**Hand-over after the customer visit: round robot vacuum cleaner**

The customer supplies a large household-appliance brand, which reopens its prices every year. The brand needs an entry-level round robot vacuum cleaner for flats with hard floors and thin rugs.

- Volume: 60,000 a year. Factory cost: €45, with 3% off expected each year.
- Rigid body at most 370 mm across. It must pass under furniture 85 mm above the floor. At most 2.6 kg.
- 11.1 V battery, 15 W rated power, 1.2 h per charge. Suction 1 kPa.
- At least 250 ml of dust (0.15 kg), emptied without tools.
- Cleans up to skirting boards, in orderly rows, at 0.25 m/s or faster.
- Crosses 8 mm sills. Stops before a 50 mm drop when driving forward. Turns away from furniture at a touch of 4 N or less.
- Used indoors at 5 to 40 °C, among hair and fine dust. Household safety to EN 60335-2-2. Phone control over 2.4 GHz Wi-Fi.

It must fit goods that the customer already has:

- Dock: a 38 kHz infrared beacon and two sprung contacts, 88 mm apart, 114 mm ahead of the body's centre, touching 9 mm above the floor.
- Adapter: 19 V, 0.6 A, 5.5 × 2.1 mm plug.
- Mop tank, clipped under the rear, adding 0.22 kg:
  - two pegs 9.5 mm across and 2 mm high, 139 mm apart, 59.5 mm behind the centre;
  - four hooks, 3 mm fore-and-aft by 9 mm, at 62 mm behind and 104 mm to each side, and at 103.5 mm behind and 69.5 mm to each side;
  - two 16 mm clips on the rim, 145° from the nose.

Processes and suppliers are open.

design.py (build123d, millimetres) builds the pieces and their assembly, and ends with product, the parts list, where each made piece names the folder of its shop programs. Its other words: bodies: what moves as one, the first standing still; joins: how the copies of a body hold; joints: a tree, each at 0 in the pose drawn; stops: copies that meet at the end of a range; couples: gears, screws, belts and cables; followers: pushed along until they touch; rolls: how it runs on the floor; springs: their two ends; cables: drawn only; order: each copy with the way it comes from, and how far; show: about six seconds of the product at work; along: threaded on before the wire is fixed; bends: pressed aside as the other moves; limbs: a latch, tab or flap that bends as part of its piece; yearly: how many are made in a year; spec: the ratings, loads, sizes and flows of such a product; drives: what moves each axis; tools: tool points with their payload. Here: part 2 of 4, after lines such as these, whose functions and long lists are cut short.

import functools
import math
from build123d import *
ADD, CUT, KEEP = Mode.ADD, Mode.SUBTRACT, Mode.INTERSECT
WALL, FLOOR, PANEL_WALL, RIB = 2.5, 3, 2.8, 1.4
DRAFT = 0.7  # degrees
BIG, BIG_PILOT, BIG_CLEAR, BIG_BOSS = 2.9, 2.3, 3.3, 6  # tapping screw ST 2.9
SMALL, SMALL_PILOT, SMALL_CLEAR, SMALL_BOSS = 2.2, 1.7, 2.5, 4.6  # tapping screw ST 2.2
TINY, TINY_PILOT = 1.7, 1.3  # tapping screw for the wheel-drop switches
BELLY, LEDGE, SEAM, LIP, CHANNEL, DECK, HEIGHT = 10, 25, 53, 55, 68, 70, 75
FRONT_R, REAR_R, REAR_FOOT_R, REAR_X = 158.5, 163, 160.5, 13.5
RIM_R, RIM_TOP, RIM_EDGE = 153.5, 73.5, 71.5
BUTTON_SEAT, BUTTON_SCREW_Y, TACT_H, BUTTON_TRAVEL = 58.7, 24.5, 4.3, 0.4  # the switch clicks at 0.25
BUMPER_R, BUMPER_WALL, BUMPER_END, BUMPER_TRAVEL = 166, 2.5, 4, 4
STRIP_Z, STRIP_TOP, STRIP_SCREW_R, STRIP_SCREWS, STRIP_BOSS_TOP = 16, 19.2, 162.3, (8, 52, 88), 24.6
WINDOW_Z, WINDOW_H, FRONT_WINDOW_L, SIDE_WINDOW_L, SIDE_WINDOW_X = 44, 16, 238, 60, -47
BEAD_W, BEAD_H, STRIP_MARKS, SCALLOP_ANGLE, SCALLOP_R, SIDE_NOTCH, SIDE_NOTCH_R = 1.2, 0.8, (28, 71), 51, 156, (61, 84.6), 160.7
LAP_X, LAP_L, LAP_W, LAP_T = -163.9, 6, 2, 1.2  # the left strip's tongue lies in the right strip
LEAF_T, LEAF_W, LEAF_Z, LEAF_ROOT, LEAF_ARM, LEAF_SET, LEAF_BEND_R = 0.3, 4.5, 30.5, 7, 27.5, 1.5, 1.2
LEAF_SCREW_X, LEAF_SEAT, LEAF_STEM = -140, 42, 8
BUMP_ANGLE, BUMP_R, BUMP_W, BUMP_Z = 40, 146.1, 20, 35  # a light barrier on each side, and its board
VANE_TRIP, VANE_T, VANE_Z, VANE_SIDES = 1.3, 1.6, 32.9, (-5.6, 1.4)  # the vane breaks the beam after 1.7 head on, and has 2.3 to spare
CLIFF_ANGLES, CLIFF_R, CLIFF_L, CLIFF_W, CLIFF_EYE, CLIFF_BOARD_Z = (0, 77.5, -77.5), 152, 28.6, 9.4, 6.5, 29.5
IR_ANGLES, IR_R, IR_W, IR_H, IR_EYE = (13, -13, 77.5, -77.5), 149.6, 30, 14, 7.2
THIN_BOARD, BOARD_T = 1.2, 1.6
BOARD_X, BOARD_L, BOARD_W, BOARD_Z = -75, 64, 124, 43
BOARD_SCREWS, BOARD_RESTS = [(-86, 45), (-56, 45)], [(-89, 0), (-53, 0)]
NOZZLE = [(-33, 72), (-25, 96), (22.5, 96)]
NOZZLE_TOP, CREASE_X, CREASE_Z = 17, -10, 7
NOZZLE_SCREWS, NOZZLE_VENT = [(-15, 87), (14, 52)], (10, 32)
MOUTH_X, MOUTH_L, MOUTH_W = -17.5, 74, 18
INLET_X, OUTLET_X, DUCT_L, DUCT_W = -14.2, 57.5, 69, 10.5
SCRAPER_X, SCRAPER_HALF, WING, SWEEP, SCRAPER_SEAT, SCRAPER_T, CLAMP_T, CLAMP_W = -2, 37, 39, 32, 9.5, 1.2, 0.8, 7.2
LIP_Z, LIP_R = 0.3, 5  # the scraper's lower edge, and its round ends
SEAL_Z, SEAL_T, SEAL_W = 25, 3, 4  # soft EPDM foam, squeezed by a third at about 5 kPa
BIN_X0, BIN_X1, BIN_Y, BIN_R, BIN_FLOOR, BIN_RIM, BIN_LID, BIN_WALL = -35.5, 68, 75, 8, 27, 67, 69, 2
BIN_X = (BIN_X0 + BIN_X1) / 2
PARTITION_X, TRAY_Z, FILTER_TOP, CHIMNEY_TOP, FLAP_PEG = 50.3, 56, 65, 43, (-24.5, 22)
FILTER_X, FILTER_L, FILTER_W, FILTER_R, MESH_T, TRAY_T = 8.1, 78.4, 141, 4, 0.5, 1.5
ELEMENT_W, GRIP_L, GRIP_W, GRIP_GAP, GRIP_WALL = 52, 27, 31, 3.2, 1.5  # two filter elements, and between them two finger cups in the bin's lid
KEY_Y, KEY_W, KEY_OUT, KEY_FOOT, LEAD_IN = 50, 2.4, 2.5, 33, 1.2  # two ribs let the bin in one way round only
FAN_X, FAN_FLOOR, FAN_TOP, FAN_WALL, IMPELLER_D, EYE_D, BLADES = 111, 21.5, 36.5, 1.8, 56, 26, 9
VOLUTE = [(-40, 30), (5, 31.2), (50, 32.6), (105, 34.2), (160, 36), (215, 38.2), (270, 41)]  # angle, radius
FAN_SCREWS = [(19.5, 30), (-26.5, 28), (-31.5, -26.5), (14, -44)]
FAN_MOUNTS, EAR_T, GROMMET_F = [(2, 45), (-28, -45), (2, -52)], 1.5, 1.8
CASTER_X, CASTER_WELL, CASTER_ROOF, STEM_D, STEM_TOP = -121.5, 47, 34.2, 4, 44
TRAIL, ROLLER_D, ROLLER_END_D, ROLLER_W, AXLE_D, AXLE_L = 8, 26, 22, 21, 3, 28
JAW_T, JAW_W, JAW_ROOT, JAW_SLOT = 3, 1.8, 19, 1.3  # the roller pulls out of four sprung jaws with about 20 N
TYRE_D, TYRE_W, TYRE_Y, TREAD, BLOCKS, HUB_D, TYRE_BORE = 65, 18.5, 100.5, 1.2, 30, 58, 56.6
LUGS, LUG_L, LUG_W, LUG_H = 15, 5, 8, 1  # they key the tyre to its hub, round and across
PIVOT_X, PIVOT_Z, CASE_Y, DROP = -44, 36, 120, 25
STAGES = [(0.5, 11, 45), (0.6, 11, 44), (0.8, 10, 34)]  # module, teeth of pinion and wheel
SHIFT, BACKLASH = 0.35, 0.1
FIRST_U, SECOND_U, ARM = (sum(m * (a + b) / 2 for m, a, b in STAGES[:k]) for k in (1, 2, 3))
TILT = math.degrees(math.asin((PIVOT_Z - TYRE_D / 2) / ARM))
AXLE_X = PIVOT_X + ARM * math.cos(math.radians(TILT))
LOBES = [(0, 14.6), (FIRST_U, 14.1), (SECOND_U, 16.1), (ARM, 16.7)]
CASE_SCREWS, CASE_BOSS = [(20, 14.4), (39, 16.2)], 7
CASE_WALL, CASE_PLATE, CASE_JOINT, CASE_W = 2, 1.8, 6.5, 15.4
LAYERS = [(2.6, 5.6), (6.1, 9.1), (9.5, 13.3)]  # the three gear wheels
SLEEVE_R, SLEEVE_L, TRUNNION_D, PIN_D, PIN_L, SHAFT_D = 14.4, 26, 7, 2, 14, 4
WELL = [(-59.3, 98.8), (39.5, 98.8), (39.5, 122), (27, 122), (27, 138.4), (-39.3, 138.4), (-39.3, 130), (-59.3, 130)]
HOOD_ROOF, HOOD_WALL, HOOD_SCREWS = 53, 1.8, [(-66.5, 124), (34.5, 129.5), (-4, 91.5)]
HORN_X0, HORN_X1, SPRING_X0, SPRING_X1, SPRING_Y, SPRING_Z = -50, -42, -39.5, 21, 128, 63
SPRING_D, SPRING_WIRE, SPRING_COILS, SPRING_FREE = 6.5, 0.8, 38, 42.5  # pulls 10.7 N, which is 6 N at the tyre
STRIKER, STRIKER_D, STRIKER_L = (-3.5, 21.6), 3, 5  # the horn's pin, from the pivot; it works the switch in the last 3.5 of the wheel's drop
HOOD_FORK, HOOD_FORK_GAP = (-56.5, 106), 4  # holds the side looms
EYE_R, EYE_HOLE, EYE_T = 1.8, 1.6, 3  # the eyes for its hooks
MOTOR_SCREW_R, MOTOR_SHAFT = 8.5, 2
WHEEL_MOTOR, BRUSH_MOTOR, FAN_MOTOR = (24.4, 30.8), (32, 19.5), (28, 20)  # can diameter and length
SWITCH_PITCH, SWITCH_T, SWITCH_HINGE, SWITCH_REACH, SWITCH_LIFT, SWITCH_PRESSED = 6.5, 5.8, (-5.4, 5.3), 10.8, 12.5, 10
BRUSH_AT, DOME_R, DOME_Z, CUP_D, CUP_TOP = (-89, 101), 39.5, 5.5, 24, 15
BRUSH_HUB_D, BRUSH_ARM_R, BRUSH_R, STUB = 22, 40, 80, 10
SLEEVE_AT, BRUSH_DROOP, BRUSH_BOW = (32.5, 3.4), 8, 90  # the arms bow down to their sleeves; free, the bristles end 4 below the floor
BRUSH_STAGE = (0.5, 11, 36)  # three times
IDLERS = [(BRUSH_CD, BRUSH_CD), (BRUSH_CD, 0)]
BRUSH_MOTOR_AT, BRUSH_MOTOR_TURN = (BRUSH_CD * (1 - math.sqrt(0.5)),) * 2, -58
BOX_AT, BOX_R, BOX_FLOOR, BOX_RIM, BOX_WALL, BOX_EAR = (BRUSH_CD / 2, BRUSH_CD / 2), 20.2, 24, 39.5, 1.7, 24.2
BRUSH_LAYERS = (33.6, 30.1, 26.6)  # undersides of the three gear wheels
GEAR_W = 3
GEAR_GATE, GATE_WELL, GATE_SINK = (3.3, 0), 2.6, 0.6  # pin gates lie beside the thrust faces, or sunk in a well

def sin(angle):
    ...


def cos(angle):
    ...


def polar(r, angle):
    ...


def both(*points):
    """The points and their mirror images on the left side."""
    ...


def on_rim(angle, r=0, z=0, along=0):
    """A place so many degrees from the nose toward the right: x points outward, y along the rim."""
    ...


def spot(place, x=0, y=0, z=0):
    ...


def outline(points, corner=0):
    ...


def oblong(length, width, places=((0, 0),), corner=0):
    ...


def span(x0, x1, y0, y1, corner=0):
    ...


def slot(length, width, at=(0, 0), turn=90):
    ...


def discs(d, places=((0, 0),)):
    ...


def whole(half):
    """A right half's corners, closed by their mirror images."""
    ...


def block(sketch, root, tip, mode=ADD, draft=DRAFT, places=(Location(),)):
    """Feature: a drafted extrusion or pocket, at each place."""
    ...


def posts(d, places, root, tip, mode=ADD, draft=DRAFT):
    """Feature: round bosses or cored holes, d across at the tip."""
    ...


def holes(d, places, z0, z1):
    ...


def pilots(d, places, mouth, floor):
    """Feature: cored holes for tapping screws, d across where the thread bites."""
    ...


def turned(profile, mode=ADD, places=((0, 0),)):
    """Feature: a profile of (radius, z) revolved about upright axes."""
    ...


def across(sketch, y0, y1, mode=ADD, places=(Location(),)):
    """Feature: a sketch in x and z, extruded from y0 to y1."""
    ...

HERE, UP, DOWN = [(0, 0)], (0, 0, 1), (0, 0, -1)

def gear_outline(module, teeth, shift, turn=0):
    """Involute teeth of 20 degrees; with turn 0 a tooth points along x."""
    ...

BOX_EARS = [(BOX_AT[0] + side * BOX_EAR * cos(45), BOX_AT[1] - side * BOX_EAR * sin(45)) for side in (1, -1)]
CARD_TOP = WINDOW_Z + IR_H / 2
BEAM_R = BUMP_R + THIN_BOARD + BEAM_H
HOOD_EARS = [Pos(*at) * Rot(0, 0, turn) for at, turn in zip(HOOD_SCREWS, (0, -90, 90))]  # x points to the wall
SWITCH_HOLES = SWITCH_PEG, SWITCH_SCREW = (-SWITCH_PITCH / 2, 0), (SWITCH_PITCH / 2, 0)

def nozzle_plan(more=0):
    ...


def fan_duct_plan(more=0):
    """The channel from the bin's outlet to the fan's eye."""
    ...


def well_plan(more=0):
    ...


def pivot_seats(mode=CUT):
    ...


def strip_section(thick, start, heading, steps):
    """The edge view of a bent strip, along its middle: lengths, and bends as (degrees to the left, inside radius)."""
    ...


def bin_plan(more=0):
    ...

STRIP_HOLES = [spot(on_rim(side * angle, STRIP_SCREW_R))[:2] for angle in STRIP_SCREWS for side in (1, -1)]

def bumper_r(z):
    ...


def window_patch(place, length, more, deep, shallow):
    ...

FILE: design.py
WINDOWS = [(0, FRONT_WINDOW_L), (1, SIDE_WINDOW_L), (2, SIDE_WINDOW_L)]


BUMPER_INSIDE = [(RIM_R - 0.3, CHANNEL + 0.1), (RIM_R + 1.5, CHANNEL + 0.1), (RIM_R + 1.6, RIM_TOP - 2.5), (bumper_r(DECK) - BUMPER_WALL, DECK - 0.3), (BUMPER_R - BUMPER_WALL, STRIP_TOP)]


def straight_ends(mode):
    """Behind the last screws the inner face runs straight, so that the mould's slides draw out to the rear"""
    face = lambda z: (bumper_r(z) - BUMPER_WALL + 0.05, z)
    for side in (1, -1):
        across(outline([(150, STRIP_Z), face(STRIP_Z), face(DECK - 1), (150, DECK - 1)]), 0, -side * 14, mode, [on_rim(side * STRIP_SCREWS[-1])])


def vane_plan(side):
    """The right (1) or left (-1) vane that breaks a light barrier's beam"""
    return on_rim(side * BUMP_ANGLE) * span(BEAM_R + VANE_TRIP, BUMPER_R - 2, *[-side * along for along in VANE_SIDES])


def make_bumper():
    with BuildPart() as bumper:
        turned([*BUMPER_INSIDE, (BUMPER_R, STRIP_TOP), (bumper_r(DECK), DECK), (bumper_r(DECK) - 1.2, RIM_EDGE + 0.1), (RIM_R + 0.3, RIM_TOP), (RIM_R - 0.2, RIM_TOP - 0.4)])
        straight_ends(CUT)
        posts(SMALL_BOSS, STRIP_HOLES, STRIP_BOSS_TOP, STRIP_TOP)
        posts(SMALL_BOSS + 0.2, STRIP_HOLES, DECK + 0.8, CHANNEL + 0.1)  # these, and the ribs that tie them to the lip, glide on the top shell
        block(span(RIM_R + 1, STRIP_SCREW_R, -0.6, 0.6), RIM_EDGE, CHANNEL + 0.1, places=[on_rim(side * angle) for angle in STRIP_SCREWS for side in (1, -1)])
        for z0, z1 in ((VANE_Z, VANE_Z + VANE_T), (CHANNEL + 0.1, DECK + 1)):  # the pad over each vane fills what the mould's core could not reach
            block(vane_plan(1) + vane_plan(-1), z0, z1, draft=0)
        block(span(BUMPER_END, 170, -180, 180), HEIGHT + 1, STRIP_Z, CUT)
        holes(SMALL_PILOT, STRIP_HOLES, STRIP_Z, STRIP_BOSS_TOP + 1)
        add([window_patch(place, length, 2.4, 0.3, -1) for place, length in WINDOWS], mode=CUT)
        add([window_patch(place, length, 0.15, 1.4, -1) for place, length in WINDOWS], mode=CUT)
        add([window_patch(place, length, -2.2, 4, -1) for place, length in WINDOWS], mode=CUT)
    return bumper.part


def window(place):
    with BuildPart() as pane:
        add(window_patch(*WINDOWS[place], 0, 1.4, 0.2))
    return pane.part


def make_front_window():
    return window(0)


def make_right_window():
    return window(1)


def make_left_window():
    return window(2)


def strip_opening(more, root, tip, mode):
    """Feature: what lies inside the right strip, that is the body, the cliff sensors and the brush's dome, with room for the bumper's float."""
    turn = math.degrees(more / SIDE_NOTCH_R)
    with BuildSketch() as notch:
        add(outline([(0, 0), spot(on_rim(SIDE_NOTCH[0] - turn, 200))[:2], spot(on_rim(SIDE_NOTCH[1] + turn, 200))[:2]]))
        Circle(SIDE_NOTCH_R + more, mode=KEEP)
    nose = span(-CLIFF_R - CLIFF_W / 2 - BUMPER_TRAVEL - 0.3 - more, 0, -CLIFF_L / 2 - 2 - more, CLIFF_L / 2 + 2 + more, 2 + more)
    for plan in (discs(2 * (RIM_R + more)), notch.sketch, nose, discs(44 + 2 * more, [spot(on_rim(SCALLOP_ANGLE, SCALLOP_R - 22))[:2]])):
        block(plan, root, tip, mode)


@functools.cache
def strip_half():
    foot = STRIP_Z - BEAD_H
    with BuildSketch() as guide:  # these ribs run under the chassis's ledge
        Circle(RIM_R + 1.8)
        add(span(-160, -100, 29, 106) + span(-13, -3.5, 150, 160), mode=KEEP)
        Circle(RIM_R, mode=CUT)
    with BuildPart() as strip:
        turned([(0, STRIP_Z), (BUMPER_R - 0.8, STRIP_Z), (BUMPER_R - 0.03, STRIP_Z + 0.8), (BUMPER_R, STRIP_TOP), (0, STRIP_TOP)])
        strip_opening(BEAD_W, STRIP_Z, foot, ADD)  # the bead round the inner edge
        block(outline([(-170, 0.15), (-3, 0.15), (-3, RIM_R), (BUMPER_END - 0.7, BUMPER_R - 3), (BUMPER_END - 0.7, 170), (-170, 170)]), STRIP_TOP, foot, KEEP)
        strip_opening(0.05, foot, STRIP_TOP, CUT)
        block(guide.sketch, STRIP_TOP, LEDGE - 0.5)
        holes(4.6, STRIP_HOLES, STRIP_Z - 1, STRIP_Z + 1.8)
        holes(SMALL_CLEAR, STRIP_HOLES, STRIP_Z, STRIP_TOP + 1)
        posts(2.2, [spot(on_rim(angle, STRIP_SCREW_R + 1)) for angle in STRIP_MARKS], STRIP_Z, STRIP_Z + 0.3, CUT, 30)
    return strip.part


def make_right_bumper_strip():
    with BuildPart() as strip:
        add(strip_half())
        block(oblong(LAP_W + 0.3, 2 * LAP_L + 0.3, [(LAP_X, 0)]), STRIP_Z, STRIP_Z + LAP_T + 0.1, CUT, 0)
    return strip.part


def make_left_bumper_strip():
    with BuildPart() as strip:
        add(strip_half().mirror(Plane.XZ))
        block(span(LAP_X - LAP_W / 2, LAP_X + LAP_W / 2, -1, LAP_L), STRIP_Z, STRIP_Z + LAP_T, draft=0)
    return strip.part


LEAF_X = -FRONT_R - 0.1


def make_bumper_spring():
    """A T of spring strip: its arms push the bumper forward, its stem is screwed down behind the nose"""
    middle, r = LEAF_X - LEAF_T / 2, LEAF_BEND_R
    with BuildPart() as spring:
        for side in (1, -1):
            block(strip_section(LEAF_T, (middle, 0), side * 90, [LEAF_ROOT, (side * LEAF_SET, r), LEAF_ARM]), LEAF_Z - LEAF_W / 2, LEAF_Z + LEAF_W / 2, draft=0)
        across(strip_section(LEAF_T, (middle, LEAF_Z), 90, [LEAF_SEAT - r - LEAF_Z, (-90, r), LEAF_SCREW_X + 4 - LEAF_X - r]), -LEAF_STEM / 2, LEAF_STEM / 2)
        holes(BIG_CLEAR, [(LEAF_SCREW_X, 0)], LEAF_SEAT - 1, LEAF_SEAT + 1)
    return spring.part


# ---------------------------------------------------------------- wheel modules

ARMS = [Pos(PIVOT_X, side * CASE_Y, PIVOT_Z) * Rot(0, TILT, 0) * Rot(-side * 90, 0, 0) for side in (1, -1)]  # right, left
GEAR_PINS, PIN_FEET = [(FIRST_U, 0), (SECOND_U, 0)], (0, CASE_W - PIN_L)
MOTOR_SCREWS = both((0, MOTOR_SCREW_R))
BUSH_SEATS = (-7, 1.7)
WHEEL_Z = TYRE_Y - CASE_Y
STRIKER_END = PIVOT_X + STRIKER[0] * cos(DROP) + STRIKER[1] * sin(DROP) + STRIKER_D / 2  # at full drop
STRIKER_Y = CASE_Y + CASE_JOINT - STRIKER_L
DROP_SWITCH_X = STRIKER_END + SWITCH_HINGE[1] + SWITCH_REACH * sin(SWITCH_LIFT - SWITCH_PRESSED) + 0.15
DROP_SWITCH_Y = STRIKER_Y + 1.5 - SWITCH_HINGE[0] - SWITCH_REACH
HOOD_TOP = HOOD_ROOF + HOOD_WALL
DROP_SWITCHES = [Pos(DROP_SWITCH_X, DROP_SWITCH_Y, HOOD_TOP) * Rot(0, 0, 90), Pos(DROP_SWITCH_X, -DROP_SWITCH_Y, HOOD_TOP + SWITCH_T) * Rot(180, 0, 0) * Rot(0, 0, 90)]


def lobed(lobes, inset, root, tip, mode=ADD, draft=DRAFT):
    """The gearcase's outline, widest at root: a lobe round each gear."""
    for u, r in lobes:
        posts(2 * (r - inset - abs(tip - root) * math.tan(math.radians(draft))), [(u, 0)], root, tip, mode, draft)


def case_plan(inset):
    with BuildSketch() as plan:
        for u, r in LOBES:
            add(discs(2 * (r - inset), [(u, 0)]))
        for u, v in CASE_SCREWS:
            add(slot(2 * v + CASE_BOSS - 2 * inset, CASE_BOSS - 2 * inset, (u, 0)) if inset else discs(CASE_BOSS, both((u, v))))
    return plan.sketch


def make_gearcase():
    """The arm's inboard half. Its sleeve holds the motor and is the inboard pivot."""
    motor = WHEEL_MOTOR[0]
    with BuildPart() as case:
        lobed(LOBES, 0, CASE_JOINT - 1, 0)
        block(case_plan(1.02), CASE_JOINT - 1, CASE_JOINT, draft=0)  # the cover laps over this lip
        posts(2 * SLEEVE_R - 0.65, HERE, 0, -SLEEVE_L, draft=0.8)
        block(oblong(2, 3, both((0, SLEEVE_R))), CASE_JOINT - 1, WELL[0][1] + 0.3 - CASE_Y, draft=0.6)
        posts(CASE_BOSS - 0.14, both(*CASE_SCREWS), CASE_JOINT - 1, 0)
        posts(2.6, GEAR_PINS[:1], 0, -0.8, draft=45)  # closes the first pin's seat, and slopes away from the tyre
        lobed(LOBES, CASE_WALL, CASE_JOINT + 1, CASE_PLATE, CUT, 1.2)
        posts(CASE_BOSS - 2.4, both(*CASE_SCREWS), 1, CASE_JOINT, draft=1.5)
        for pin, (low, high) in zip(GEAR_PINS, LAYERS):
            posts(4.6, [pin], 1, low - 0.1, draft=1.5)
        for end in (BUSH_SEATS[1] + 4, BUSH_SEATS[0]):
            posts(11.4, [(ARM, 0)], 1, end, draft=1.5)
        posts(5.4, MOTOR_SCREWS, 1, CASE_PLATE + 0.4)
        posts(motor + 0.2, HERE, -SLEEVE_L - 1, 0, CUT, 0.8)
        holes(6.2, HERE, -1, 3)
        holes(2.7, MOTOR_SCREWS, -1, 3)
        for pin, z in zip(GEAR_PINS, PIN_FEET):
            holes(PIN_D - 0.02, [pin], z, CASE_JOINT)
        posts(6.2, [(ARM, 0)], CASE_JOINT, BUSH_SEATS[0], CUT, 1.5)
        posts(PIN_D + 0.4, GEAR_PINS[1:], CASE_JOINT, PIN_FEET[1] + 2.9, CUT, 3)
        for z in BUSH_SEATS:
            holes(7.92, [(ARM, 0)], z, z + 4)
        for mouth, way in ((BUSH_SEATS[0], 1), (BUSH_SEATS[1] + 4, -1)):
            posts(7.92, [(ARM, 0)], mouth, mouth + way * 1.3, CUT, 15)  # lead-in
        pilots(SMALL_PILOT, both(*CASE_SCREWS), CASE_JOINT, 1)
    return case.part


def spring_eye(at, back):
    """A tongue with a hole for the spring's hook; its root lies toward back along x."""
    return slot(4.5 + 2 * EYE_R, 2 * EYE_R, (at[0] + back * 2.25, at[1]), 0) - discs(EYE_HOLE, [at])


def make_left_gear_cover():
    """The arm's outboard half, with the outboard pivot and the horn for the spring and the drop switch."""
    plate, high = CASE_JOINT + CASE_PLATE, [(FIRST_U + 2.5, 9.2), *LOBES[2:]]
    eye = (SPRING_X0 + 0.1 - PIVOT_X, SPRING_Z - PIVOT_Z)
    horn = [(HORN_X0 - PIVOT_X, 12), (HORN_X0 - PIVOT_X, eye[1] - 2.6), (-3, eye[1] + EYE_R), (HORN_X1 - PIVOT_X, eye[1] + EYE_R), (HORN_X1 - PIVOT_X, 19), (7, 11)]
    with BuildPart() as cover:
        block(case_plan(0), CASE_JOINT - 1, CASE_JOINT, draft=0)
        lobed(LOBES[:2], 0, CASE_JOINT, plate)
        lobed(high, 0, CASE_JOINT, CASE_W)
        posts(CASE_BOSS - 2 * (CASE_W - CASE_JOINT) * math.tan(math.radians(DRAFT)), both(*CASE_SCREWS), CASE_JOINT, CASE_W)
        block(outline(horn, 1) + spring_eye(eye, -1), CASE_JOINT, CASE_JOINT + EYE_T, draft=0, places=[Rot(0, 0, TILT)])
        posts(STRIKER_D, [spot(Rot(0, 0, TILT), *STRIKER)], CASE_JOINT, CASE_JOINT - STRIKER_L, draft=0.55)
        posts(11, HERE, plate, WELL[-1][1] - CASE_Y - 0.3, draft=0)
        posts(TRUNNION_D, HERE, plate, CASE_W - 0.6)
        block(case_plan(0.96), CASE_JOINT - 2, CASE_JOINT, CUT, 0)
        lobed(high, CASE_WALL, CASE_JOINT - 1, CASE_W - 1.6, CUT)
        posts(CASE_BOSS - 0.42, both(*CASE_SCREWS), CASE_W - 1, CASE_JOINT, draft=0.55)
        posts(4.6, GEAR_PINS[:1], CASE_W - 1, LAYERS[1][1] + 0.4)
        posts(PIN_D + 0.03, GEAR_PINS[:1], plate, PIN_L + 0.2, CUT, 0.55)
        posts(4.4, GEAR_PINS[1:], CASE_W - 1, CASE_W + 1.1)
        holes(PIN_D + 0.05, GEAR_PINS[1:], plate, CASE_W + 0.1)
        posts(3.4, HERE, CASE_JOINT - 1, CASE_W - 2.4, CUT)
        posts(4.4, both(*CASE_SCREWS), CASE_W + 1, plate + 0.2, CUT, 0.55)
        holes(SMALL_CLEAR, both(*CASE_SCREWS), CASE_JOINT - 1, plate + 1)
    return cover.part


def make_right_gear_cover():
    with BuildPart() as cover:
        add(make_left_gear_cover().mirror(Plane.XZ))
    return cover.part


def pinion(stage, z0, z1):
    block(gear_outline(stage[0], stage[1], SHIFT), z0, z1, draft=0)


def gear_wheel(stage, z0, z1, gap_at=180):
    block(gear_outline(stage[0], stage[2], -SHIFT, gap_at + 180 / stage[2]), z0, z1, draft=0)


def make_pinion():  # on each wheel motor and brush motor
    with BuildPart() as gear:
        pinion(STAGES[0], 0, 4)
        holes(MOTOR_SHAFT - 0.06, HERE, 0, 4)
    return gear.part


def cluster(k, top):
    with BuildPart() as gear:
        gear_wheel(STAGES[k], *LAYERS[k])
        pinion(STAGES[k + 1], LAYERS[k][1], top)
        holes(PIN_D + 0.12, HERE, 0, top)
    return gear.part


def make_first_gear():
    return cluster(0, LAYERS[1][1] + 0.2)


def make_second_gear():
    return cluster(1, LAYERS[2][1] + 0.3)


def make_output_gear():
    low, high = LAYERS[2]
    with BuildPart() as gear:
        gear_wheel(STAGES[2], low, high)
        posts(6.8, HERE, low, BUSH_SEATS[1] + 4.15)
        turned([(5, high + 1), (10.4, high + 1), (10, high - 1.4), (5.4, high - 1.4)], CUT)
        holes(SHAFT_D - 0.1, HERE, 0, high)
        holes(6.2, HERE, high - 1.2, high)
    return gear.part


SHAFT_END, SHAFT_STEP, SHAFT_HEAD, SHAFT_END_D = WHEEL_Z + 1, BUSH_SEATS[0] - 0.3, LAYERS[2][1] - 1.2, 3.7
SHAFT_PROFILE = [(0, SHAFT_END), (SHAFT_END_D / 2 - 0.3, SHAFT_END), (SHAFT_END_D / 2, SHAFT_END + 0.5), (SHAFT_END_D / 2, SHAFT_STEP - 0.4), (SHAFT_D / 2 - 0.02, SHAFT_STEP),
                 (SHAFT_D / 2 - 0.02, SHAFT_HEAD), (3, SHAFT_HEAD), (3, SHAFT_HEAD + 0.9), (2.7, SHAFT_HEAD + 1.2), (0, SHAFT_HEAD + 1.2)]


def make_wheel_shaft():  # knurled under the head for the gear and at the end for the hub
    with BuildPart() as shaft:
        turned(SHAFT_PROFILE)
    return shaft.part


def lugs(r, play, mode):
    """Feature: lugs round a rim of this radius, or with play their pockets."""
    for way in (1, -1):
        block(span(r - 1, r + LUG_H, -LUG_L / 2 - play, LUG_L / 2 + play), TYRE_W / 2, TYRE_W / 2 + way * (LUG_W / 2 + play), mode, 1, [Rot(0, 0, 360 * k / LUGS) for k in range(LUGS)])


def make_wheel_hub():
    r, boss = HUB_D / 2, BUSH_SEATS[0] - 0.2 - WHEEL_Z
    with BuildPart() as hub:
        turned([(0, 0.3), (5.5, 0.3), (6.2, 1), (8.5, 1), (9.5, 0), (r - 0.5, 0), (r - 0.05, 0.5), (r + 0.1, TYRE_W / 2), (r - 0.05, TYRE_W), (r - 1.6, TYRE_W), (r - 1.9, 2), (10.5, 2), (9.5, 3), (4, 3), (3.8, boss), (0, boss)])
        block(span(3, r - 1, -0.8, 0.8), 1.5, boss - 0.8, places=[Rot(0, 0, 60 * k) for k in range(6)])
        lugs(r + 0.1, 0, ADD)
        posts(2, [polar(15, 120 * k) for k in range(3)], 0, 0.4, CUT, 30)
        holes(SHAFT_END_D - 0.08, HERE, 0, boss)
    return hub.part


def make_tyre():
    """It is stretched over the hub: drawn with its free bore and its fitted outside"""
    r, band = TYRE_D / 2, (TYRE_W - 2) / 2
    with BuildPart() as tyre:
        turned([(TYRE_BORE / 2 + 0.1, 0), (r - 0.6, 0), (r, 1), (r, band), (r - 0.9, band + 0.3), (r - 0.9, TYRE_W - band - 0.3), (r, TYRE_W - band), (r, TYRE_W - 1), (r - 0.6, TYRE_W), (TYRE_BORE / 2 + 0.1, TYRE_W), (TYRE_BORE / 2, TYRE_W / 2)])
        lugs(TYRE_BORE / 2, 0.05, CUT)
        groove = outline([(r - TREAD, -0.8), (r + 0.5, -1.3), (r + 0.5, 1.3), (r - TREAD, 0.8)])
        block(groove, -1, band + 0.1, CUT, 0, [Rot(0, 0, 360 * (k + 0.25) / BLOCKS) for k in range(BLOCKS)])
        block(groove, TYRE_W - band - 0.1, TYRE_W + 1, CUT, 0, [Rot(0, 0, 360 * (k - 0.25) / BLOCKS) for k in range(BLOCKS)])
    return tyre.part


SPRING_POST_X = SPRING_X1 + 2.5


def make_right_wheel_housing():
    """A hood over wheel and arm, with the upper halves of the pivot's bearings"""
    arch, y0, y1 = TYRE_D / 2 + 1.3, WELL[0][1], TYRE_Y + TYRE_W + 1.4
    with BuildPart() as cowl:
        across(discs(2 * (arch + 1.3), [(AXLE_X, TYRE_D / 2)]), 90, 130)
        block(span(-40, 45, y0 - HOOD_WALL + 0.25, y1 + HOOD_WALL), HOOD_ROOF, DECK, KEEP)
    with BuildPart() as cowl_room:
        across(discs(2 * arch, [(AXLE_X, TYRE_D / 2)]), 90, 130)
        block(span(-40, 45, y0 + 0.25, y1), HOOD_ROOF - 1, DECK, KEEP)
    with BuildPart() as hood:
        block(well_plan(HOOD_WALL), PIVOT_Z, HOOD_TOP)
        block(span(PIVOT_X - 6, PIVOT_X + 6, 131, 134.2), PIVOT_Z, PIVOT_Z + 6.5)
        add(cowl.part)
        block(discs(7) + span(0, 6.8, -3.5, 3.5), PIVOT_Z, PIVOT_Z + 2.5, draft=0, places=HOOD_EARS)
        block(well_plan(), PIVOT_Z, HOOD_ROOF, CUT)
        add(cowl_room.part, mode=CUT)
        pivot_seats()
        block(oblong(2, 4, [(AXLE_X, CASE_Y + 12)]), HOOD_ROOF + 1, TYRE_D / 2 + LOBES[-1][1] - 0.08)  # the arm bears up against this stop
        block(span(AXLE_X - 0.95, AXLE_X + 0.95, y1 + 0.5, WELL[4][1] + 0.5), HOOD_ROOF + 1, TYRE_D / 2 + LOBES[-1][1] + 0.5)
        block(span(HORN_X0 - 0.5, PIVOT_X + (HORN_X1 - PIVOT_X + (HOOD_TOP - PIVOT_Z) * sin(DROP)) / cos(DROP), SPRING_Y - 1.9, SPRING_Y + 1.75), HOOD_ROOF - 1, HOOD_TOP + 1, CUT, 0)  # the horn's slot ends the drop
        block(oblong(STRIKER_D + 1, STRIKER_L + 1, [(PIVOT_X + STRIKER[0], STRIKER_Y + STRIKER_L / 2)]), HOOD_ROOF - 1, HOOD_TOP + 1, CUT, 0)
        block(oblong(1.4, 4, [(HOOD_FORK[0] + side * (HOOD_FORK_GAP / 2 + 0.7), HOOD_FORK[1]) for side in (1, -1)]), HOOD_TOP - 1, HOOD_TOP + 9)
        block(span(SPRING_POST_X, SPRING_POST_X + 4.6, SPRING_Y - 2.1, SPRING_Y + 2.1), HOOD_TOP - 1, SPRING_Z + EYE_R + 0.3)
        across(spring_eye((SPRING_X1 - 0.1, SPRING_Z), 1), SPRING_Y - EYE_T / 2, SPRING_Y + EYE_T / 2)
        posts(1.8, [spot(DROP_SWITCHES[0], *SWITCH_PEG)], HOOD_TOP - 1, HOOD_TOP + 4)
        posts(3.8, [spot(DROP_SWITCHES[0], *SWITCH_SCREW)], HOOD_ROOF + 1, HOOD_TOP - 4.4)
        holes(TINY_PILOT, [spot(DROP_SWITCHES[0], *SWITCH_SCREW)], HOOD_TOP - 4.4, HOOD_TOP)
        holes(BIG_CLEAR, HOOD_SCREWS, PIVOT_Z - 1, PIVOT_Z + 3)
    return hood.part


def make_left_wheel_housing():
    with BuildPart() as hood:
        add(make_right_wheel_housing().mirror(Plane.XZ))
    return hood.part


SPRING_L = SPRING_X1 - SPRING_X0


def make_wheel_spring():
    with BuildPart() as spring:
        posts(SPRING_D, HERE, 0, SPRING_L, draft=0)
        holes(SPRING_D - 2 * SPRING_WIRE, HERE, 0, SPRING_L)
    return spring.part


# ---------------------------------------------------------------- caster

CARRIER = [(9.5, 7.5, 13.4, 17), (14, 3.9, 17.6, 19.7), (20, 1.4, 20.6, 21.4), (28.6, 0, 22.4, 22.4)]  # z, centre x, half length, half width
CARRIER_TOP, STEM_HEAD_Z = CARRIER[-1][0], ROLLER_D + 0.6


@functools.cache
def carrier_bowl(inset):
    with BuildPart() as bowl:
        for k, (z, x, a, b) in enumerate(CARRIER):
            with BuildSketch(Plane.XY.offset(z + inset * (k == 0) + bool(inset) * (k == 3))):
                with Locations((x - inset * (k == 0) * 0.8, 0)):
                    Ellipse(a - inset * (0.2 if k == 0 else 1.15), b - inset * (0.4 if k == 0 else 1.1) - 0.01)
        loft()
    return bowl.part

def make_caster_carrier():
    pocket, z, throat = ROLLER_W / 2 + 0.5, ROLLER_D / 2, AXLE_D / 2 - 0.2
    front = TRAIL - z - 0.8
    with BuildPart() as room:
        add(carrier_bowl(1.8))
        block(span(front - 1.8, 30, -pocket - 1.8, pocket + 1.8), 8, CARRIER_TOP + 2, CUT)
        block(oblong(2 * (JAW_T + JAW_SLOT + 1.6), AXLE_L + 4, [(TRAIL, 0)]), 8, JAW_ROOT + 1.6, CUT)
    with BuildPart() as carrier:
        add(carrier_bowl(0))
        add(room.part, mode=CUT)
        posts(STEM_D + 4.4, HERE, CARRIER_TOP - 1, CASTER_ROOF)
        block(span(front - 0.2, 30, -pocket - 0.2, pocket + 0.2), 8, STEM_HEAD_Z, CUT)
        holes(STEM_D - 0.1, HERE, z, CASTER_ROOF)
        posts(STEM_D + 0.2, HERE, CASTER_ROOF, CASTER_ROOF - 2.4, CUT)
        cheek = pocket + 0.2 + JAW_W
        block(oblong(2 * (JAW_T + JAW_SLOT), 2 * (cheek + JAW_SLOT), [(TRAIL, 0)]) - oblong(2 * JAW_T, 2 * cheek, [(TRAIL, 0)]), 8, JAW_ROOT, CUT, 0.55)
        block(oblong(JAW_SLOT, 2 * cheek + 1, [(TRAIL, 0)]), z, JAW_ROOT, CUT, 0.55)
        with BuildSketch() as seat:  # the axle snaps in from below
            with Locations((TRAIL, z)):
                Circle(AXLE_D / 2 + 0.02)
            Polygon((TRAIL - throat, z), (TRAIL - throat, z - 1.1), (TRAIL - 2, 8), (TRAIL + 2, 8), (TRAIL + throat, z - 1.1), (TRAIL + throat, z), align=None)
        across(seat.sketch, -cheek - 0.5, cheek + 0.5, CUT)
    return carrier.part


def make_caster_roller():
    half, end = ROLLER_W / 2, ROLLER_END_D / 2
    with BuildPart() as roller:
        with BuildSketch(Plane.XZ):
            with BuildLine():
                ThreePointArc((end, -half), (ROLLER_D / 2, 0), (end, half))
                Polyline((end, half), (AXLE_D / 2 + 0.18, half), (AXLE_D / 2 + 0.08, 0), (AXLE_D / 2 + 0.18, -half), (end, -half))
            make_face()
        revolve(axis=Axis.Z)
        for way in (1, -1):
            turned([(3.6, way * 1), (end - 1.2, way * 1), (end - 1, way * (half + 1)), (3.4, way * (half + 1))], CUT)
    return roller.part


STEM_GROOVE, CLIP_D, CLIP_GROOVE = STEM_TOP + 0.4, 3.2, 0.65  # for an E-clip DIN 6799 3.2
STEM_PROFILE = [(0, STEM_HEAD_Z - 1), (3, STEM_HEAD_Z - 1), (3.3, STEM_HEAD_Z - 0.7), (3.3, STEM_HEAD_Z), (STEM_D / 2 - 0.02, STEM_HEAD_Z), (STEM_D / 2 - 0.02, STEM_GROOVE + 2), (STEM_D / 2 - 0.4, STEM_GROOVE + 2.5), (0, STEM_GROOVE + 2.5)]


def make_caster_stem():  # knurled where it sits in the carrier
    with BuildPart() as stem:
        turned(STEM_PROFILE)
        add(Pos(0, 0, STEM_GROOVE) * ring(2 * STEM_D, CLIP_D, CLIP_GROOVE), mode=CUT)
    return stem.part


# ---------------------------------------------------------------- side brushes

BRUSH_SHAFT, STUB_FOOT, STUB_BARB, STUB_TOP = 6, 5, 8, CUP_TOP - 0.6
BARB_W, BARB_OUT, BARB_RAMP = 4, 0.4, 20  # a brush clicks on and off with about 20 N
STUB_SEAT = STUB_TOP - 5
BRUSH_MOTOR_PLACE = Pos(*BRUSH_MOTOR_AT, BOX_RIM + BOX_WALL) * Rot(0, 0, BRUSH_MOTOR_TURN - 90) * Rot(180, 0, 0)


def box_plan():
    with BuildSketch() as plan:
        add(discs(2 * BOX_R, [BOX_AT]))
        add(slot(2 * BOX_EAR + 7, 7, BOX_AT, -45))
    return plan.sketch


def make_brush_gearcase():
    floor = BOX_FLOOR + BOX_WALL
    with BuildPart() as case:
        block(box_plan(), BOX_RIM - 2, BOX_RIM, draft=0)
        posts(2 * BOX_R - 0.4, [BOX_AT], BOX_RIM - 2, BOX_FLOOR)
        posts(BRUSH_SHAFT + 3.8, HERE, BOX_FLOOR, STUB_TOP + 1.2)
        posts(BRUSH_SHAFT + 2, HERE, BOX_FLOOR, STUB_TOP + 0.2)  # the stub runs on this collar, and its gate passes outside it
        posts(4.2, IDLERS, BOX_FLOOR, BOX_FLOOR - 1)
        posts(2 * (BOX_R - BOX_WALL) - 0.3, [BOX_AT], BOX_RIM, floor, CUT)
        for at, z, d in zip([*IDLERS, (0, 0)], BRUSH_LAYERS, (4.4, 4.2, 9)):
            posts(d, [at], floor, z - 0.1 - 3.6 * (at != (0, 0)))
        posts(BRUSH_SHAFT - 0.03, HERE, BOX_RIM, STUB_TOP, CUT, 0.55)
        holes(PIN_D - 0.02, IDLERS, BOX_FLOOR, BOX_RIM)
        holes(BIG_CLEAR, BOX_EARS, BOX_RIM - 3, BOX_RIM)
    return case.part


def make_brush_gear_cover():
    with BuildPart() as cover:
        block(box_plan(), BOX_RIM, BOX_RIM + BOX_WALL, draft=0)
        turned([(BOX_R - BOX_WALL - 1.1, BOX_RIM), (BOX_R - BOX_WALL - 1.1, BOX_RIM - 1.5), (BOX_R - BOX_WALL - 0.1, BOX_RIM - 1.5), (BOX_R - BOX_WALL - 0.1, BOX_RIM)], places=[BOX_AT])
        for at, z in zip(IDLERS, BRUSH_LAYERS):
            posts(4, [at], BOX_RIM + 1, z + GEAR_W + 0.2)
        holes(PIN_D + 0.05, IDLERS, BOX_FLOOR, BOX_FLOOR + PIN_L + 0.2)
        holes(6.2, [BRUSH_MOTOR_AT], BOX_RIM, BOX_RIM + 3)
        holes(2.2, [spot(BRUSH_MOTOR_PLACE, *at) for at in MOTOR_SCREWS], BOX_RIM, BOX_RIM + 3)
        holes(BIG_CLEAR, BOX_EARS, BOX_RIM, BOX_RIM + 3)
    return cover.part


def make_brush_gear():
    with BuildPart() as gear:
        gear_wheel(BRUSH_STAGE, 0, GEAR_W, 0)
        pinion(BRUSH_STAGE, -3.6, 0)
        holes(PIN_D + 0.12, HERE, -4, GEAR_W)
        posts(GATE_WELL, [GEAR_GATE], GEAR_W, GEAR_W - GATE_SINK, CUT, 5)
    return gear.part


def flatted(play):
    with BuildSketch() as section:
        Circle(BRUSH_SHAFT / 2 + play)
        Rectangle(10, 4.4 + 2 * play, mode=KEEP)
    return section.sketch


def make_brush_output_gear():
    with BuildPart() as gear:
        gear_wheel(BRUSH_STAGE, BRUSH_LAYERS[2], BRUSH_LAYERS[2] + GEAR_W, 0)
        posts(BRUSH_SHAFT - 0.25, HERE, BRUSH_LAYERS[2], STUB_TOP, draft=0.55)
        block(flatted(-0.15), STUB_TOP, STUB_TOP - 3, draft=0)
        posts(2.6, HERE, BOX_RIM, STUB_TOP + 4.6, CUT, 0.6)
        holes(SMALL_PILOT, HERE, STUB_FOOT, STUB_TOP + 3.6)
        posts(GATE_WELL, [GEAR_GATE], BRUSH_LAYERS[2] + GEAR_W, BRUSH_LAYERS[2] + GEAR_W - GATE_SINK, CUT, 5)
    return gear.part


def stub_plan(side):
    with BuildSketch() as plan:
        Rectangle(side, side)
        chamfer(plan.vertices(), 1.5)
    return plan.sketch


def barbs(play, mode):
    """Feature: a barb on two flats of the stub, or with play their grooves."""
    tip = STUB / 2 + BARB_OUT + play
    ramp = (tip - STUB / 2 + 0.5) / math.tan(math.radians(BARB_RAMP))
    across(outline([(STUB / 2 - 0.5, STUB_BARB - ramp), (tip, STUB_BARB), (STUB / 2 - 0.5, STUB_BARB + ramp)]), -BARB_W / 2 - 3 * play, BARB_W / 2 + 3 * play, mode, [Rot(0, 0, turn) for turn in (0, 180)])


def make_brush_stub():
    with BuildPart() as stub:
        block(stub_plan(STUB), STUB_BARB, STUB_TOP, draft=0.6)
        block(stub_plan(STUB), STUB_BARB, STUB_FOOT, draft=6)
        barbs(0, ADD)
        block(flatted(-0.1), STUB_TOP - 3, STUB_TOP, CUT, 0)
        posts(4.6, HERE, STUB_FOOT - 1, STUB_SEAT, CUT)
        holes(SMALL_CLEAR, HERE, STUB_FOOT, STUB_TOP)
    return stub.part


SPOKES = [Rot(0, 0, 120 * k) for k in range(3)]
TUFT_T, TUFT_SET = 1.4, 1.5  # its thickness, and how far from the sleeve's root it begins
TUFT_BEND = (6.7, 100)  # the angle and radius by which the floor bends it up


def on_sleeve(along):
    """Radius and height of a point on the line of a brush arm's sleeve."""
    return SLEEVE_AT[0] + along * cos(BRUSH_DROOP), SLEEVE_AT[1] - along * sin(BRUSH_DROOP)


def make_tuft(pressed=True):
    """A bunch of nylon bristles, straight as moulded in or as the floor bends it up; drawn as seven strands"""
    root, fan, sleeve = SLEEVE_AT[0], BRUSH_ARM_R + 1, BRUSH_ARM_R - SLEEVE_AT[0]
    edge = []
    for k in range(7):
        y, spread = (k - 3) * 0.56, (k - 3) * 1.65
        end = math.sqrt(BRUSH_R ** 2 - spread ** 2)
        edge += [(end, spread - 0.68), (end, spread + 0.68), *[(fan + 14, (y + 0.28) + (spread + 0.82 - y - 0.28) * 14 / (BRUSH_R - fan))] * (k < 6)]
    steps = [sleeve - TUFT_SET, TUFT_BEND, 35] if pressed else [60]
    with BuildPart() as tuft:
        across(strip_section(TUFT_T, on_sleeve(TUFT_SET), -BRUSH_DROOP, steps), -8, 8)
        block(outline([(root, -1.9), (fan, -1.9), *edge, (fan, 1.9), (root, 1.9)]), -10, 10, KEEP, 0)
    return tuft.part


def make_side_brush():
    r, sleeve = BRUSH_HUB_D / 2, BRUSH_ARM_R - SLEEVE_AT[0]
    bow = BRUSH_DROOP + math.degrees(math.asin((SLEEVE_AT[0] - r + 2) / BRUSH_BOW - sin(BRUSH_DROOP)))
    with BuildPart() as brush:
        with BuildSketch(Plane.XZ):
            with BuildLine():
                RadiusArc((0, 1.6), (r, 2.6), -61)
                Polyline((r, 2.6), (r, 5), (r - 1, 6), (r - 1.2, CUP_TOP - 2), (0, CUP_TOP - 2), (0, 1.6))
            make_face()
        revolve(axis=Axis.Z)
        across(strip_section(2.2, on_sleeve(1), 180 - BRUSH_DROOP, [1, (bow, BRUSH_BOW - 1.1)]), -3, 3, places=SPOKES)
        across(strip_section(3, SLEEVE_AT, -BRUSH_DROOP, [sleeve]), -3.1, 3.1, places=SPOKES)
        block(stub_plan(STUB + 0.2), CUP_TOP - 2, STUB_FOOT, CUT, 0.6)
        barbs(0.08, CUT)
        add([spoke * make_tuft() for spoke in SPOKES], mode=CUT)
    return brush.part


# ---------------------------------------------------------------- nozzle, bin and fan

WING_END = (SCRAPER_X - WING * sin(SWEEP), SCRAPER_HALF + WING * cos(SWEEP))
SCRAPER_SCREWS = [(SCRAPER_X, 0), *both((SCRAPER_X, SCRAPER_HALF), WING_END)]


def vee(front, back, beyond):
    """Corners of a band along the scraper's V, between two offsets from the line of its screws."""
    line = lambda d: whole([(WING_END[0] + d * cos(SWEEP) - beyond * sin(SWEEP), WING_END[1] + d * sin(SWEEP) + beyond * cos(SWEEP)), (SCRAPER_X + d, SCRAPER_HALF + d * math.tan(math.radians(SWEEP / 2)))])
    return [*line(front), *line(back)[::-1]]


def lofted(*sections, mode=ADD):
    """Feature: straight between sketches at their heights."""
    add(Solid.make_loft([Pos(0, 0, z) * sketch.wire() for sketch, z in sections], True), mode=mode)


def nozzle_skin(inset):
    (x0, _), _, (x1, _) = NOZZLE
    with BuildPart() as skin:
        block(nozzle_plan(-inset), NOZZLE_TOP + inset, DOME_Z, draft=1.5)
        across(outline([(x0, BELLY + inset), (CREASE_X, CREASE_Z + inset), (x1, BELLY + inset), (x1, 30), (x0, 30)]), -100, 100, KEEP)
    return skin.part


THROAT_SEAL_Z = SEAL_Z - 2 - SEAL_T
THROAT_TOP = THROAT_SEAL_Z + 1


def mouth(more, mode):
    lofted((slot(MOUTH_L + 2 * more, MOUTH_W + 2 * more, (MOUTH_X, 0)), CREASE_Z - 0.5), (slot(DUCT_L + 2 * more, DUCT_W + 2 * more, (INLET_X, 0)), THROAT_TOP), mode=mode)


def make_nozzle():
    with BuildPart() as room:
        add(nozzle_skin(1.9))
        block(outline(vee(-7.2, 6, 6.2)), DOME_Z, SCRAPER_SEAT + 1.8, CUT, 2)
        posts(SMALL_BOSS, SCRAPER_SCREWS, DOME_Z, NOZZLE_TOP - 1, CUT)
        posts(SMALL_BOSS, both(*NOZZLE_SCREWS), DOME_Z, NOZZLE_TOP, CUT)
        block(oblong(50, 1.2, both((-3, 52))), DOME_Z, NOZZLE_TOP - 1, CUT)
    with BuildPart() as throat:
        lofted((slot(MOUTH_L + 5.4, MOUTH_W + 5.6, (MOUTH_X, 0)), CREASE_Z - 0.5), (slot(DUCT_L + 5.4, DUCT_W + 5.6, (INLET_X, 0)), THROAT_TOP))
        across(outline([(NOZZLE[0][0], BELLY + 1), (CREASE_X, CREASE_Z + 1), (NOZZLE[2][0], BELLY + 1), (0, 30), (-33, 30)]), -60, 60, KEEP)
    with BuildPart() as nozzle:
        add(nozzle_skin(0))
        add(room.part, mode=CUT)
        add(throat.part)
        mouth(0, CUT)
        block(outline(vee(-5.4, 4.2, 4.4)), DOME_Z, SCRAPER_SEAT, CUT, 0)
        holes(SMALL_PILOT, SCRAPER_SCREWS, DOME_Z, NOZZLE_TOP - 1.9)
        holes(SMALL_PILOT, both(*NOZZLE_SCREWS), BELLY + 1.5, NOZZLE_TOP)
    return nozzle.part


def make_scraper():
    with BuildPart() as scraper:
        block(outline(vee(-5.1, 3.6, 3.8)), SCRAPER_SEAT - SCRAPER_T, SCRAPER_SEAT, draft=0)
        lofted((outline(vee(-7.6, -6.8, 3.8)), LIP_Z), (outline(vee(-5.1, -3.9, 3.8)), SCRAPER_SEAT - SCRAPER_T))
        ends = [Pos(WING_END[0], side * WING_END[1], LIP_Z) * Rot(0, 0, side * (90 + SWEEP)) * Pos(3.8 - LIP_R, 0) for side in (1, -1)]
        across(span(0, LIP_R + 1, -1, LIP_R) - discs(2 * LIP_R, [(0, LIP_R)]), -10, 10, CUT, ends)
        holes(SMALL_CLEAR, SCRAPER_SCREWS, DOME_Z, BELLY)
    return scraper.part


CLAMP_V, CLAMP_R = vee(-CLAMP_W / 2, CLAMP_W / 2, 3.8), 2


def make_clamp_strip():
    with BuildPart() as strip:
        block(outline(CLAMP_V, CLAMP_R), 0, CLAMP_T, draft=0)
        holes(SMALL_CLEAR, SCRAPER_SCREWS, 0, CLAMP_T)
    return strip.part


def make_bin_seal():  # two lie under the bin, and one over the nozzle
    with BuildPart() as seal:
        block(slot(DUCT_L + 2 * SEAL_W, DUCT_W + 2 * SEAL_W), 0, SEAL_T, draft=0)
        block(slot(DUCT_L, DUCT_W), 0, SEAL_T, CUT, 0)
    return seal.part


def make_fan_seal():
    with BuildPart() as seal:
        block(fan_duct_plan(SEAL_W - 1.1), 0, SEAL_T, draft=0)
        block(fan_duct_plan(-1.1), 0, SEAL_T, CUT, 0)
    return seal.part


CATCH_Z, CATCH_L, CATCH_OUT = BIN_LID - 13, 20, 1
LATCH_W, LATCH_T, LATCH_Y, LATCH_END, THUMB = 14, 1.3, BIN_Y + CATCH_OUT + 0.15, CATCH_Z - 2.5, 3  # a latch lets go at 5 N
GRIPS = [(BIN_X + side * (GRIP_GAP + GRIP_L) / 2, 0) for side in (1, -1)]
ELEMENTS = both((FILTER_X, (FILTER_W - ELEMENT_W) / 2))
FLAP, FLAP_T, FLAP_HOLE = (FLAP_PEG[0] - 4.6, INLET_X + DUCT_W / 2 + 1.8, -DUCT_L / 2 - 1.8, DUCT_L / 2 + 1.8, 3), 0.5, 3


def make_bin(staked=True):  # holds 300 ml under its filter
    floor = BIN_FLOOR + BIN_WALL
    with BuildPart() as room:
        block(bin_plan(-BIN_WALL + 0.01), BIN_RIM + 0.5, floor)
        block(oblong(2.1, 2 * BIN_Y, [(PARTITION_X, 0)]), BIN_FLOOR, FILTER_TOP, CUT, 0.6)
        block(slot(DUCT_L + 4, DUCT_W + 4, (INLET_X, 0)), BIN_FLOOR, CHIMNEY_TOP, CUT)
        block(oblong(7, 3.8, both((FLAP_PEG[0] + 1.5, FLAP_PEG[1]))), BIN_FLOOR, CHIMNEY_TOP, CUT)
        block(oblong(1.8, 5, both((-22, BIN_Y - 3), (38, BIN_Y - 3))), BIN_FLOOR, TRAY_Z - SEAL_T + 0.8, CUT, 0.6)  # the filter frame stands on these
    with BuildPart() as box:
        block(bin_plan(), BIN_RIM, BIN_FLOOR)
        chamfer(box.faces().sort_by(Axis.Z)[0].edges(), LEAD_IN)
        block(oblong(2 * KEY_OUT, KEY_W, both((BIN_X1, KEY_Y))), BIN_RIM, KEY_FOOT)
        block(oblong(CATCH_L, 2 * (BIN_Y + CATCH_OUT), [(BIN_X, 0)]), BIN_RIM, CATCH_Z)
        add(room.part, mode=CUT)
        head = CHIMNEY_TOP + FLAP_T - 0.1  # two pegs are heat-staked over the flap
        posts(FLAP_HOLE - 0.1, both(FLAP_PEG), CHIMNEY_TOP - 1, head + (0 if staked else 3), draft=0)
        if staked:
            posts(4.4, both(FLAP_PEG), head, head + 1.3, draft=0)
        block(slot(DUCT_L + 0.4, DUCT_W + 0.4, (INLET_X, 0)), BIN_FLOOR - 1, CHIMNEY_TOP + 1, CUT)
        block(slot(DUCT_L, DUCT_W, (OUTLET_X, 0)), BIN_FLOOR - 1, floor + 0.5, CUT, 0)
    return box.part


def over_barbs(mode):
    block(oblong(10.6, 1.6, both((BIN_X, BIN_Y + CATCH_OUT - 0.4))), BIN_LID + BIN_WALL + 1, CATCH_Z - 0.05, mode)


def make_bin_lid():
    """Finger and thumb go into its two cups and lift the bin by the ridge between them"""
    top, back, floor = BIN_LID + BIN_WALL, LATCH_Y + LATCH_T, TRAY_Z + TRAY_T + 0.7
    with BuildPart() as lid:
        block(bin_plan(), BIN_LID, top, draft=0)
        block(oblong(CATCH_L + 6, 2 * back, [(BIN_X, 0)], 1), BIN_LID, top, draft=0)
        block(oblong(1.3, 128, [(BIN_X0 + 5.5, 0), (BIN_X1 - 5.5, 0)]), BIN_LID, FILTER_TOP + 0.6)  # ribs keep the long edges on their seal
        block(oblong(1.6, 2, both(*[(BIN_X + side * (CATCH_L / 2 + 1), BIN_Y + 1.25) for side in (1, -1)])), BIN_LID, BIN_RIM - 2.5)  # these straddle the catches
        block(oblong(GRIP_L, GRIP_W, GRIPS, 4), BIN_LID, floor)
        block(oblong(GRIP_L - 2 * GRIP_WALL, GRIP_W - 2 * GRIP_WALL, GRIPS, 4 - GRIP_WALL), top, floor + GRIP_WALL, CUT)
        latch = outline([(LATCH_Y - 0.15, BIN_LID), (LATCH_Y + 0.05, CATCH_Z), (LATCH_Y + 0.3, LATCH_END), (back + THUMB, LATCH_END), (back + THUMB, LATCH_END + 1.3), (back + 0.15, LATCH_END + 1.5), (back, BIN_LID)])
        barb = outline([(LATCH_Y + 0.5, CATCH_Z - 0.05), (LATCH_Y - 0.7, CATCH_Z - 0.05), (LATCH_Y - 0.7, CATCH_Z - 0.6), (LATCH_Y + 0.5, LATCH_END)])
        for section, wide in ((latch, LATCH_W), (barb, 10)):
            across(section, -wide / 2, wide / 2, places=[Pos(BIN_X, 0) * Rot(0, 0, turn) for turn in (90, -90)])
        over_barbs(CUT)
    return lid.part


def make_bin_lid_seal():  # it presses on the bin's rim and holds the filter frame down
    with BuildPart() as seal:
        block(bin_plan(), 0, SEAL_T, draft=0)
        block(bin_plan(-SEAL_W), 0, SEAL_T, CUT, 0)
    return seal.part


def make_inlet_flap():  # the air lifts it, and it falls shut when the fan stops
    with BuildPart() as flap:
        block(span(*FLAP), CHIMNEY_TOP, CHIMNEY_TOP + FLAP_T, draft=0)
        holes(FLAP_HOLE, both(FLAP_PEG), CHIMNEY_TOP, CHIMNEY_TOP + FLAP_T)
    return flap.part


def filter_plan(more):
    with BuildSketch() as plan:
        add(oblong(FILTER_L + 2 * more, FILTER_W + 2 * more, [(FILTER_X, 0)]))
        fillet(plan.vertices().group_by(Axis.X)[0], FILTER_R + more)
    return plan.sketch


def filter_outlet(mode):
    block(span(PARTITION_X - 8, PARTITION_X + 2, -60, 60), BIN_LID, FILTER_TOP, mode, 0)


def element_plan(more, places=HERE):
    return oblong(FILTER_L + 2 * more, ELEMENT_W + 2 * more, places, FILTER_R + more)


def make_filter_frame():
    """It is lifted out by the fin in its closed middle bay; meshes and elements push out through its windows"""
    floor = TRAY_Z + TRAY_T
    with BuildPart() as frame:
        block(filter_plan(2.1), BIN_RIM, TRAY_Z)
        block(filter_plan(0.5), BIN_RIM, FILTER_TOP, CUT)
        block(element_plan(0.4, ELEMENTS), FILTER_TOP, floor, CUT)
        block(oblong(FILTER_L + 0.8, GRIP_W + 2.4, [(FILTER_X, 0)], FILTER_R), FILTER_TOP, floor, CUT)
        block(oblong(1.7, GRIP_W - 5, [(BIN_X, 0)]), floor, BIN_RIM)
        filter_outlet(CUT)
        block(oblong(FILTER_L - 8, ELEMENT_W - 8, ELEMENTS, 3), TRAY_Z - 1, TRAY_Z + 2, CUT, 0)
    return frame.part


FILTER_SEAL = (3.1, -1)  # its outer and inner edge, beyond the filter's


def make_filter_seal():
    with BuildPart() as seal:
        block(filter_plan(FILTER_SEAL[0]), 0, SEAL_T, draft=0)
        block(filter_plan(FILTER_SEAL[1]), 0, SEAL_T, CUT, 0)
    return seal.part


def make_mesh():
    with BuildPart() as mesh:
        block(element_plan(0), 0, MESH_T, draft=0)
    return mesh.part


def volute(more):
    """The scroll's outline round the fan's axis, with its outlet toward the rear."""
    spiral = [polar(r + more, angle) for angle, r in VOLUTE]
    (x, y), outer = spiral[0], spiral[-1][1]
    with BuildSketch() as plan:
        with BuildLine():
            for k in (0, 2, 4):
                ThreePointArc(*spiral[k:k + 3])
            Polyline(spiral[-1], *([(x, outer)] if more else [(x + 6, outer), (x + 6, y - 2), (x, y - 2)]), spiral[0])
        make_face()
    return plan.sketch


def make_fan_scroll():  # its origin is the fan's axis
    floor, port = FAN_FLOOR + FAN_WALL, (OUTLET_X - FAN_X, 0)
    with BuildPart() as scroll:
        block(fan_duct_plan(SEAL_W - 1), FAN_FLOOR, floor, draft=0, places=[Pos(-FAN_X, 0)])
        block(volute(FAN_WALL + 0.2), FAN_FLOOR, FAN_TOP)
        posts(SMALL_BOSS, FAN_SCREWS, FAN_FLOOR, FAN_TOP)
        for x, y in FAN_MOUNTS:
            block(slot(26, 13, (x - 6.5 * x / math.hypot(x, y), y - 6.5 * y / math.hypot(x, y)), math.degrees(math.atan2(y, x))), FAN_FLOOR, FAN_FLOOR + EAR_T, draft=0)
        block(slot(DUCT_L + 2 * SEAL_W - 0.2, DUCT_W + 2 * SEAL_W - 0.6, port), floor, SEAL_Z, draft=2)
        block(volute(0), FAN_TOP + 0.5, floor, CUT)
        block(slot(DUCT_L + 0.3, DUCT_W + 0.3, port), FAN_FLOOR, SEAL_Z, CUT, 2)
        turned([(0, FAN_FLOOR), (EYE_D / 2 + 0.8, FAN_FLOOR), (EYE_D / 2, FAN_FLOOR + 0.8), (EYE_D / 2, floor), (0, floor)], CUT)
        holes(8, FAN_MOUNTS, FAN_FLOOR, FAN_FLOOR + EAR_T)
        pilots(SMALL_PILOT, FAN_SCREWS, FAN_TOP, floor)
    return scroll.part


def make_fan_cover():
    top = FAN_TOP + FAN_WALL
    with BuildPart() as cover:
        block(volute(FAN_WALL), FAN_TOP, top, draft=0)
        block(discs(SMALL_BOSS + 1.4, FAN_SCREWS), FAN_TOP, top, draft=0)
        posts(FAN_MOTOR[0] + 3.4, HERE, top, top + 2.5)
        holes(FAN_MOTOR[0] + 0.3, HERE, top, top + 3)
        holes(6.2, HERE, FAN_TOP, top)
        holes(2.2, MOTOR_SCREWS, FAN_TOP, top)
        holes(SMALL_CLEAR, FAN_SCREWS, FAN_TOP, top)
    return cover.part


SHROUD_Z, BLADE_Z, BACK_Z = FAN_FLOOR + FAN_WALL + 0.8, FAN_FLOOR + FAN_WALL + 2, FAN_TOP - 4
FAN_SHAFT, BLADE_R, BLADE_T, LAND_Z = 9.7, EYE_D / 2 + 1, 1.4, BACK_Z + 2.4


def make_impeller():
    """Backward-curved blades. The shaft bottoms in its bore, and the welded rotor is balanced by trimming the rim on its back"""
    r, seat = IMPELLER_D / 2, FAN_TOP + FAN_WALL - FAN_SHAFT
    with BuildSketch() as blade:
        SlotArc(Edge.make_three_point_arc(polar(BLADE_R + BLADE_T / 2, 0), polar(20.5, -26), polar(r - 0.9, -48)), BLADE_T)
    with BuildPart() as impeller:
        turned([(0, LAND_Z), (3.4, LAND_Z), (3.8, BACK_Z + 1.4), (r - 1.6, BACK_Z + 1.4), (r - 1.4, LAND_Z), (r, LAND_Z), (r, BACK_Z), (4.5, BACK_Z), (2.9, BACK_Z - 1.6), (2.6, seat - 1.2), (0, seat - 1.2)])
        block(blade.sketch, BACK_Z, BLADE_Z, places=[Rot(0, 0, 360 * k / BLADES) for k in range(BLADES)])
        holes(MOTOR_SHAFT - 0.06, HERE, seat, LAND_Z)
        posts(MOTOR_SHAFT - 0.06, HERE, LAND_Z, LAND_Z - 0.6, CUT, 30)  # lead-in
    return impeller.part


def make_impeller_shroud():
    """Its lip centres it in the blades within 0.03; it is welded to their edges, whose weld ribs melt away"""
    lip = BLADE_R + 0.06
    with BuildPart() as shroud:
        turned([(EYE_D / 2, SHROUD_Z), (IMPELLER_D / 2, SHROUD_Z), (IMPELLER_D / 2, BLADE_Z), (lip, BLADE_Z), (lip, BLADE_Z + 0.7), (lip - 0.3, BLADE_Z + 1.1), (EYE_D / 2 - 0.2, BLADE_Z + 1.1)])
    return shroud.part



def board(plan, thick, screw_d=0, screws=()):
    with BuildPart() as laminate:
        block(plan, 0, thick, draft=0)
        if screws:
            holes(screw_d, screws, 0, thick)
    return laminate.part


MAIN_HOLES = [(x - BOARD_X, y) for x, y in both(*BOARD_SCREWS)]
CLIFF_BOARD, BUTTON_BOARD = (7.2, 26, -0.5), (24, 2 * BUTTON_SCREW_Y + 7)
BUMP_H, BUMP_MIDDLE = CARD_TOP - LEDGE - WALL, (CARD_TOP + LEDGE + WALL) / 2 - BUMP_Z


def make_main_board():
    return board(oblong(BOARD_L, BOARD_W, corner=3), BOARD_T, 3.2, MAIN_HOLES)


def make_cliff_board():
    return board(oblong(*CLIFF_BOARD[:2], [(CLIFF_BOARD[2], 0)], 1), THIN_BOARD, 2.4, HERE)


def make_infrared_board():
    return board(oblong(IR_W, IR_H, corner=1), THIN_BOARD)


def make_bump_board():
    return board(oblong(BUMP_W, BUMP_H, [(0, BUMP_MIDDLE)], 1), THIN_BOARD)


def make_button_board():
    return board(oblong(*BUTTON_BOARD, corner=1), BOARD_T, 2.4, both((0, BUTTON_SCREW_Y)))


# ---------------------------------------------------------------- bought parts

@functools.cache
def pan_screw(d, length, head, high, point):
    with BuildPart() as screw:
        turned([(0, -length), (0.1 * d if point > 1 else 0.38 * d, -length), (d / 2, point - length), (d / 2, 0), (head / 2, 0), (head / 2, 0.55 * high), (0.33 * head, high), (0, high)])
        for turn in (0, 90):
            block(oblong(0.52 * head, 0.13 * head), 0.35 * high, high, CUT, 0, [Rot(0, 0, turn)])
    return screw.part


def tapping_screw(d, length):
    return pan_screw(d, length, 1.9 * d, 0.83 * d, 0.8 * d)


def dowel(d, length):
    with BuildPart() as pin:
        posts(d, HERE, 0, length, draft=0)
        chamfer(pin.edges().filter_by(GeomType.CIRCLE), d / 10)
    return pin.part
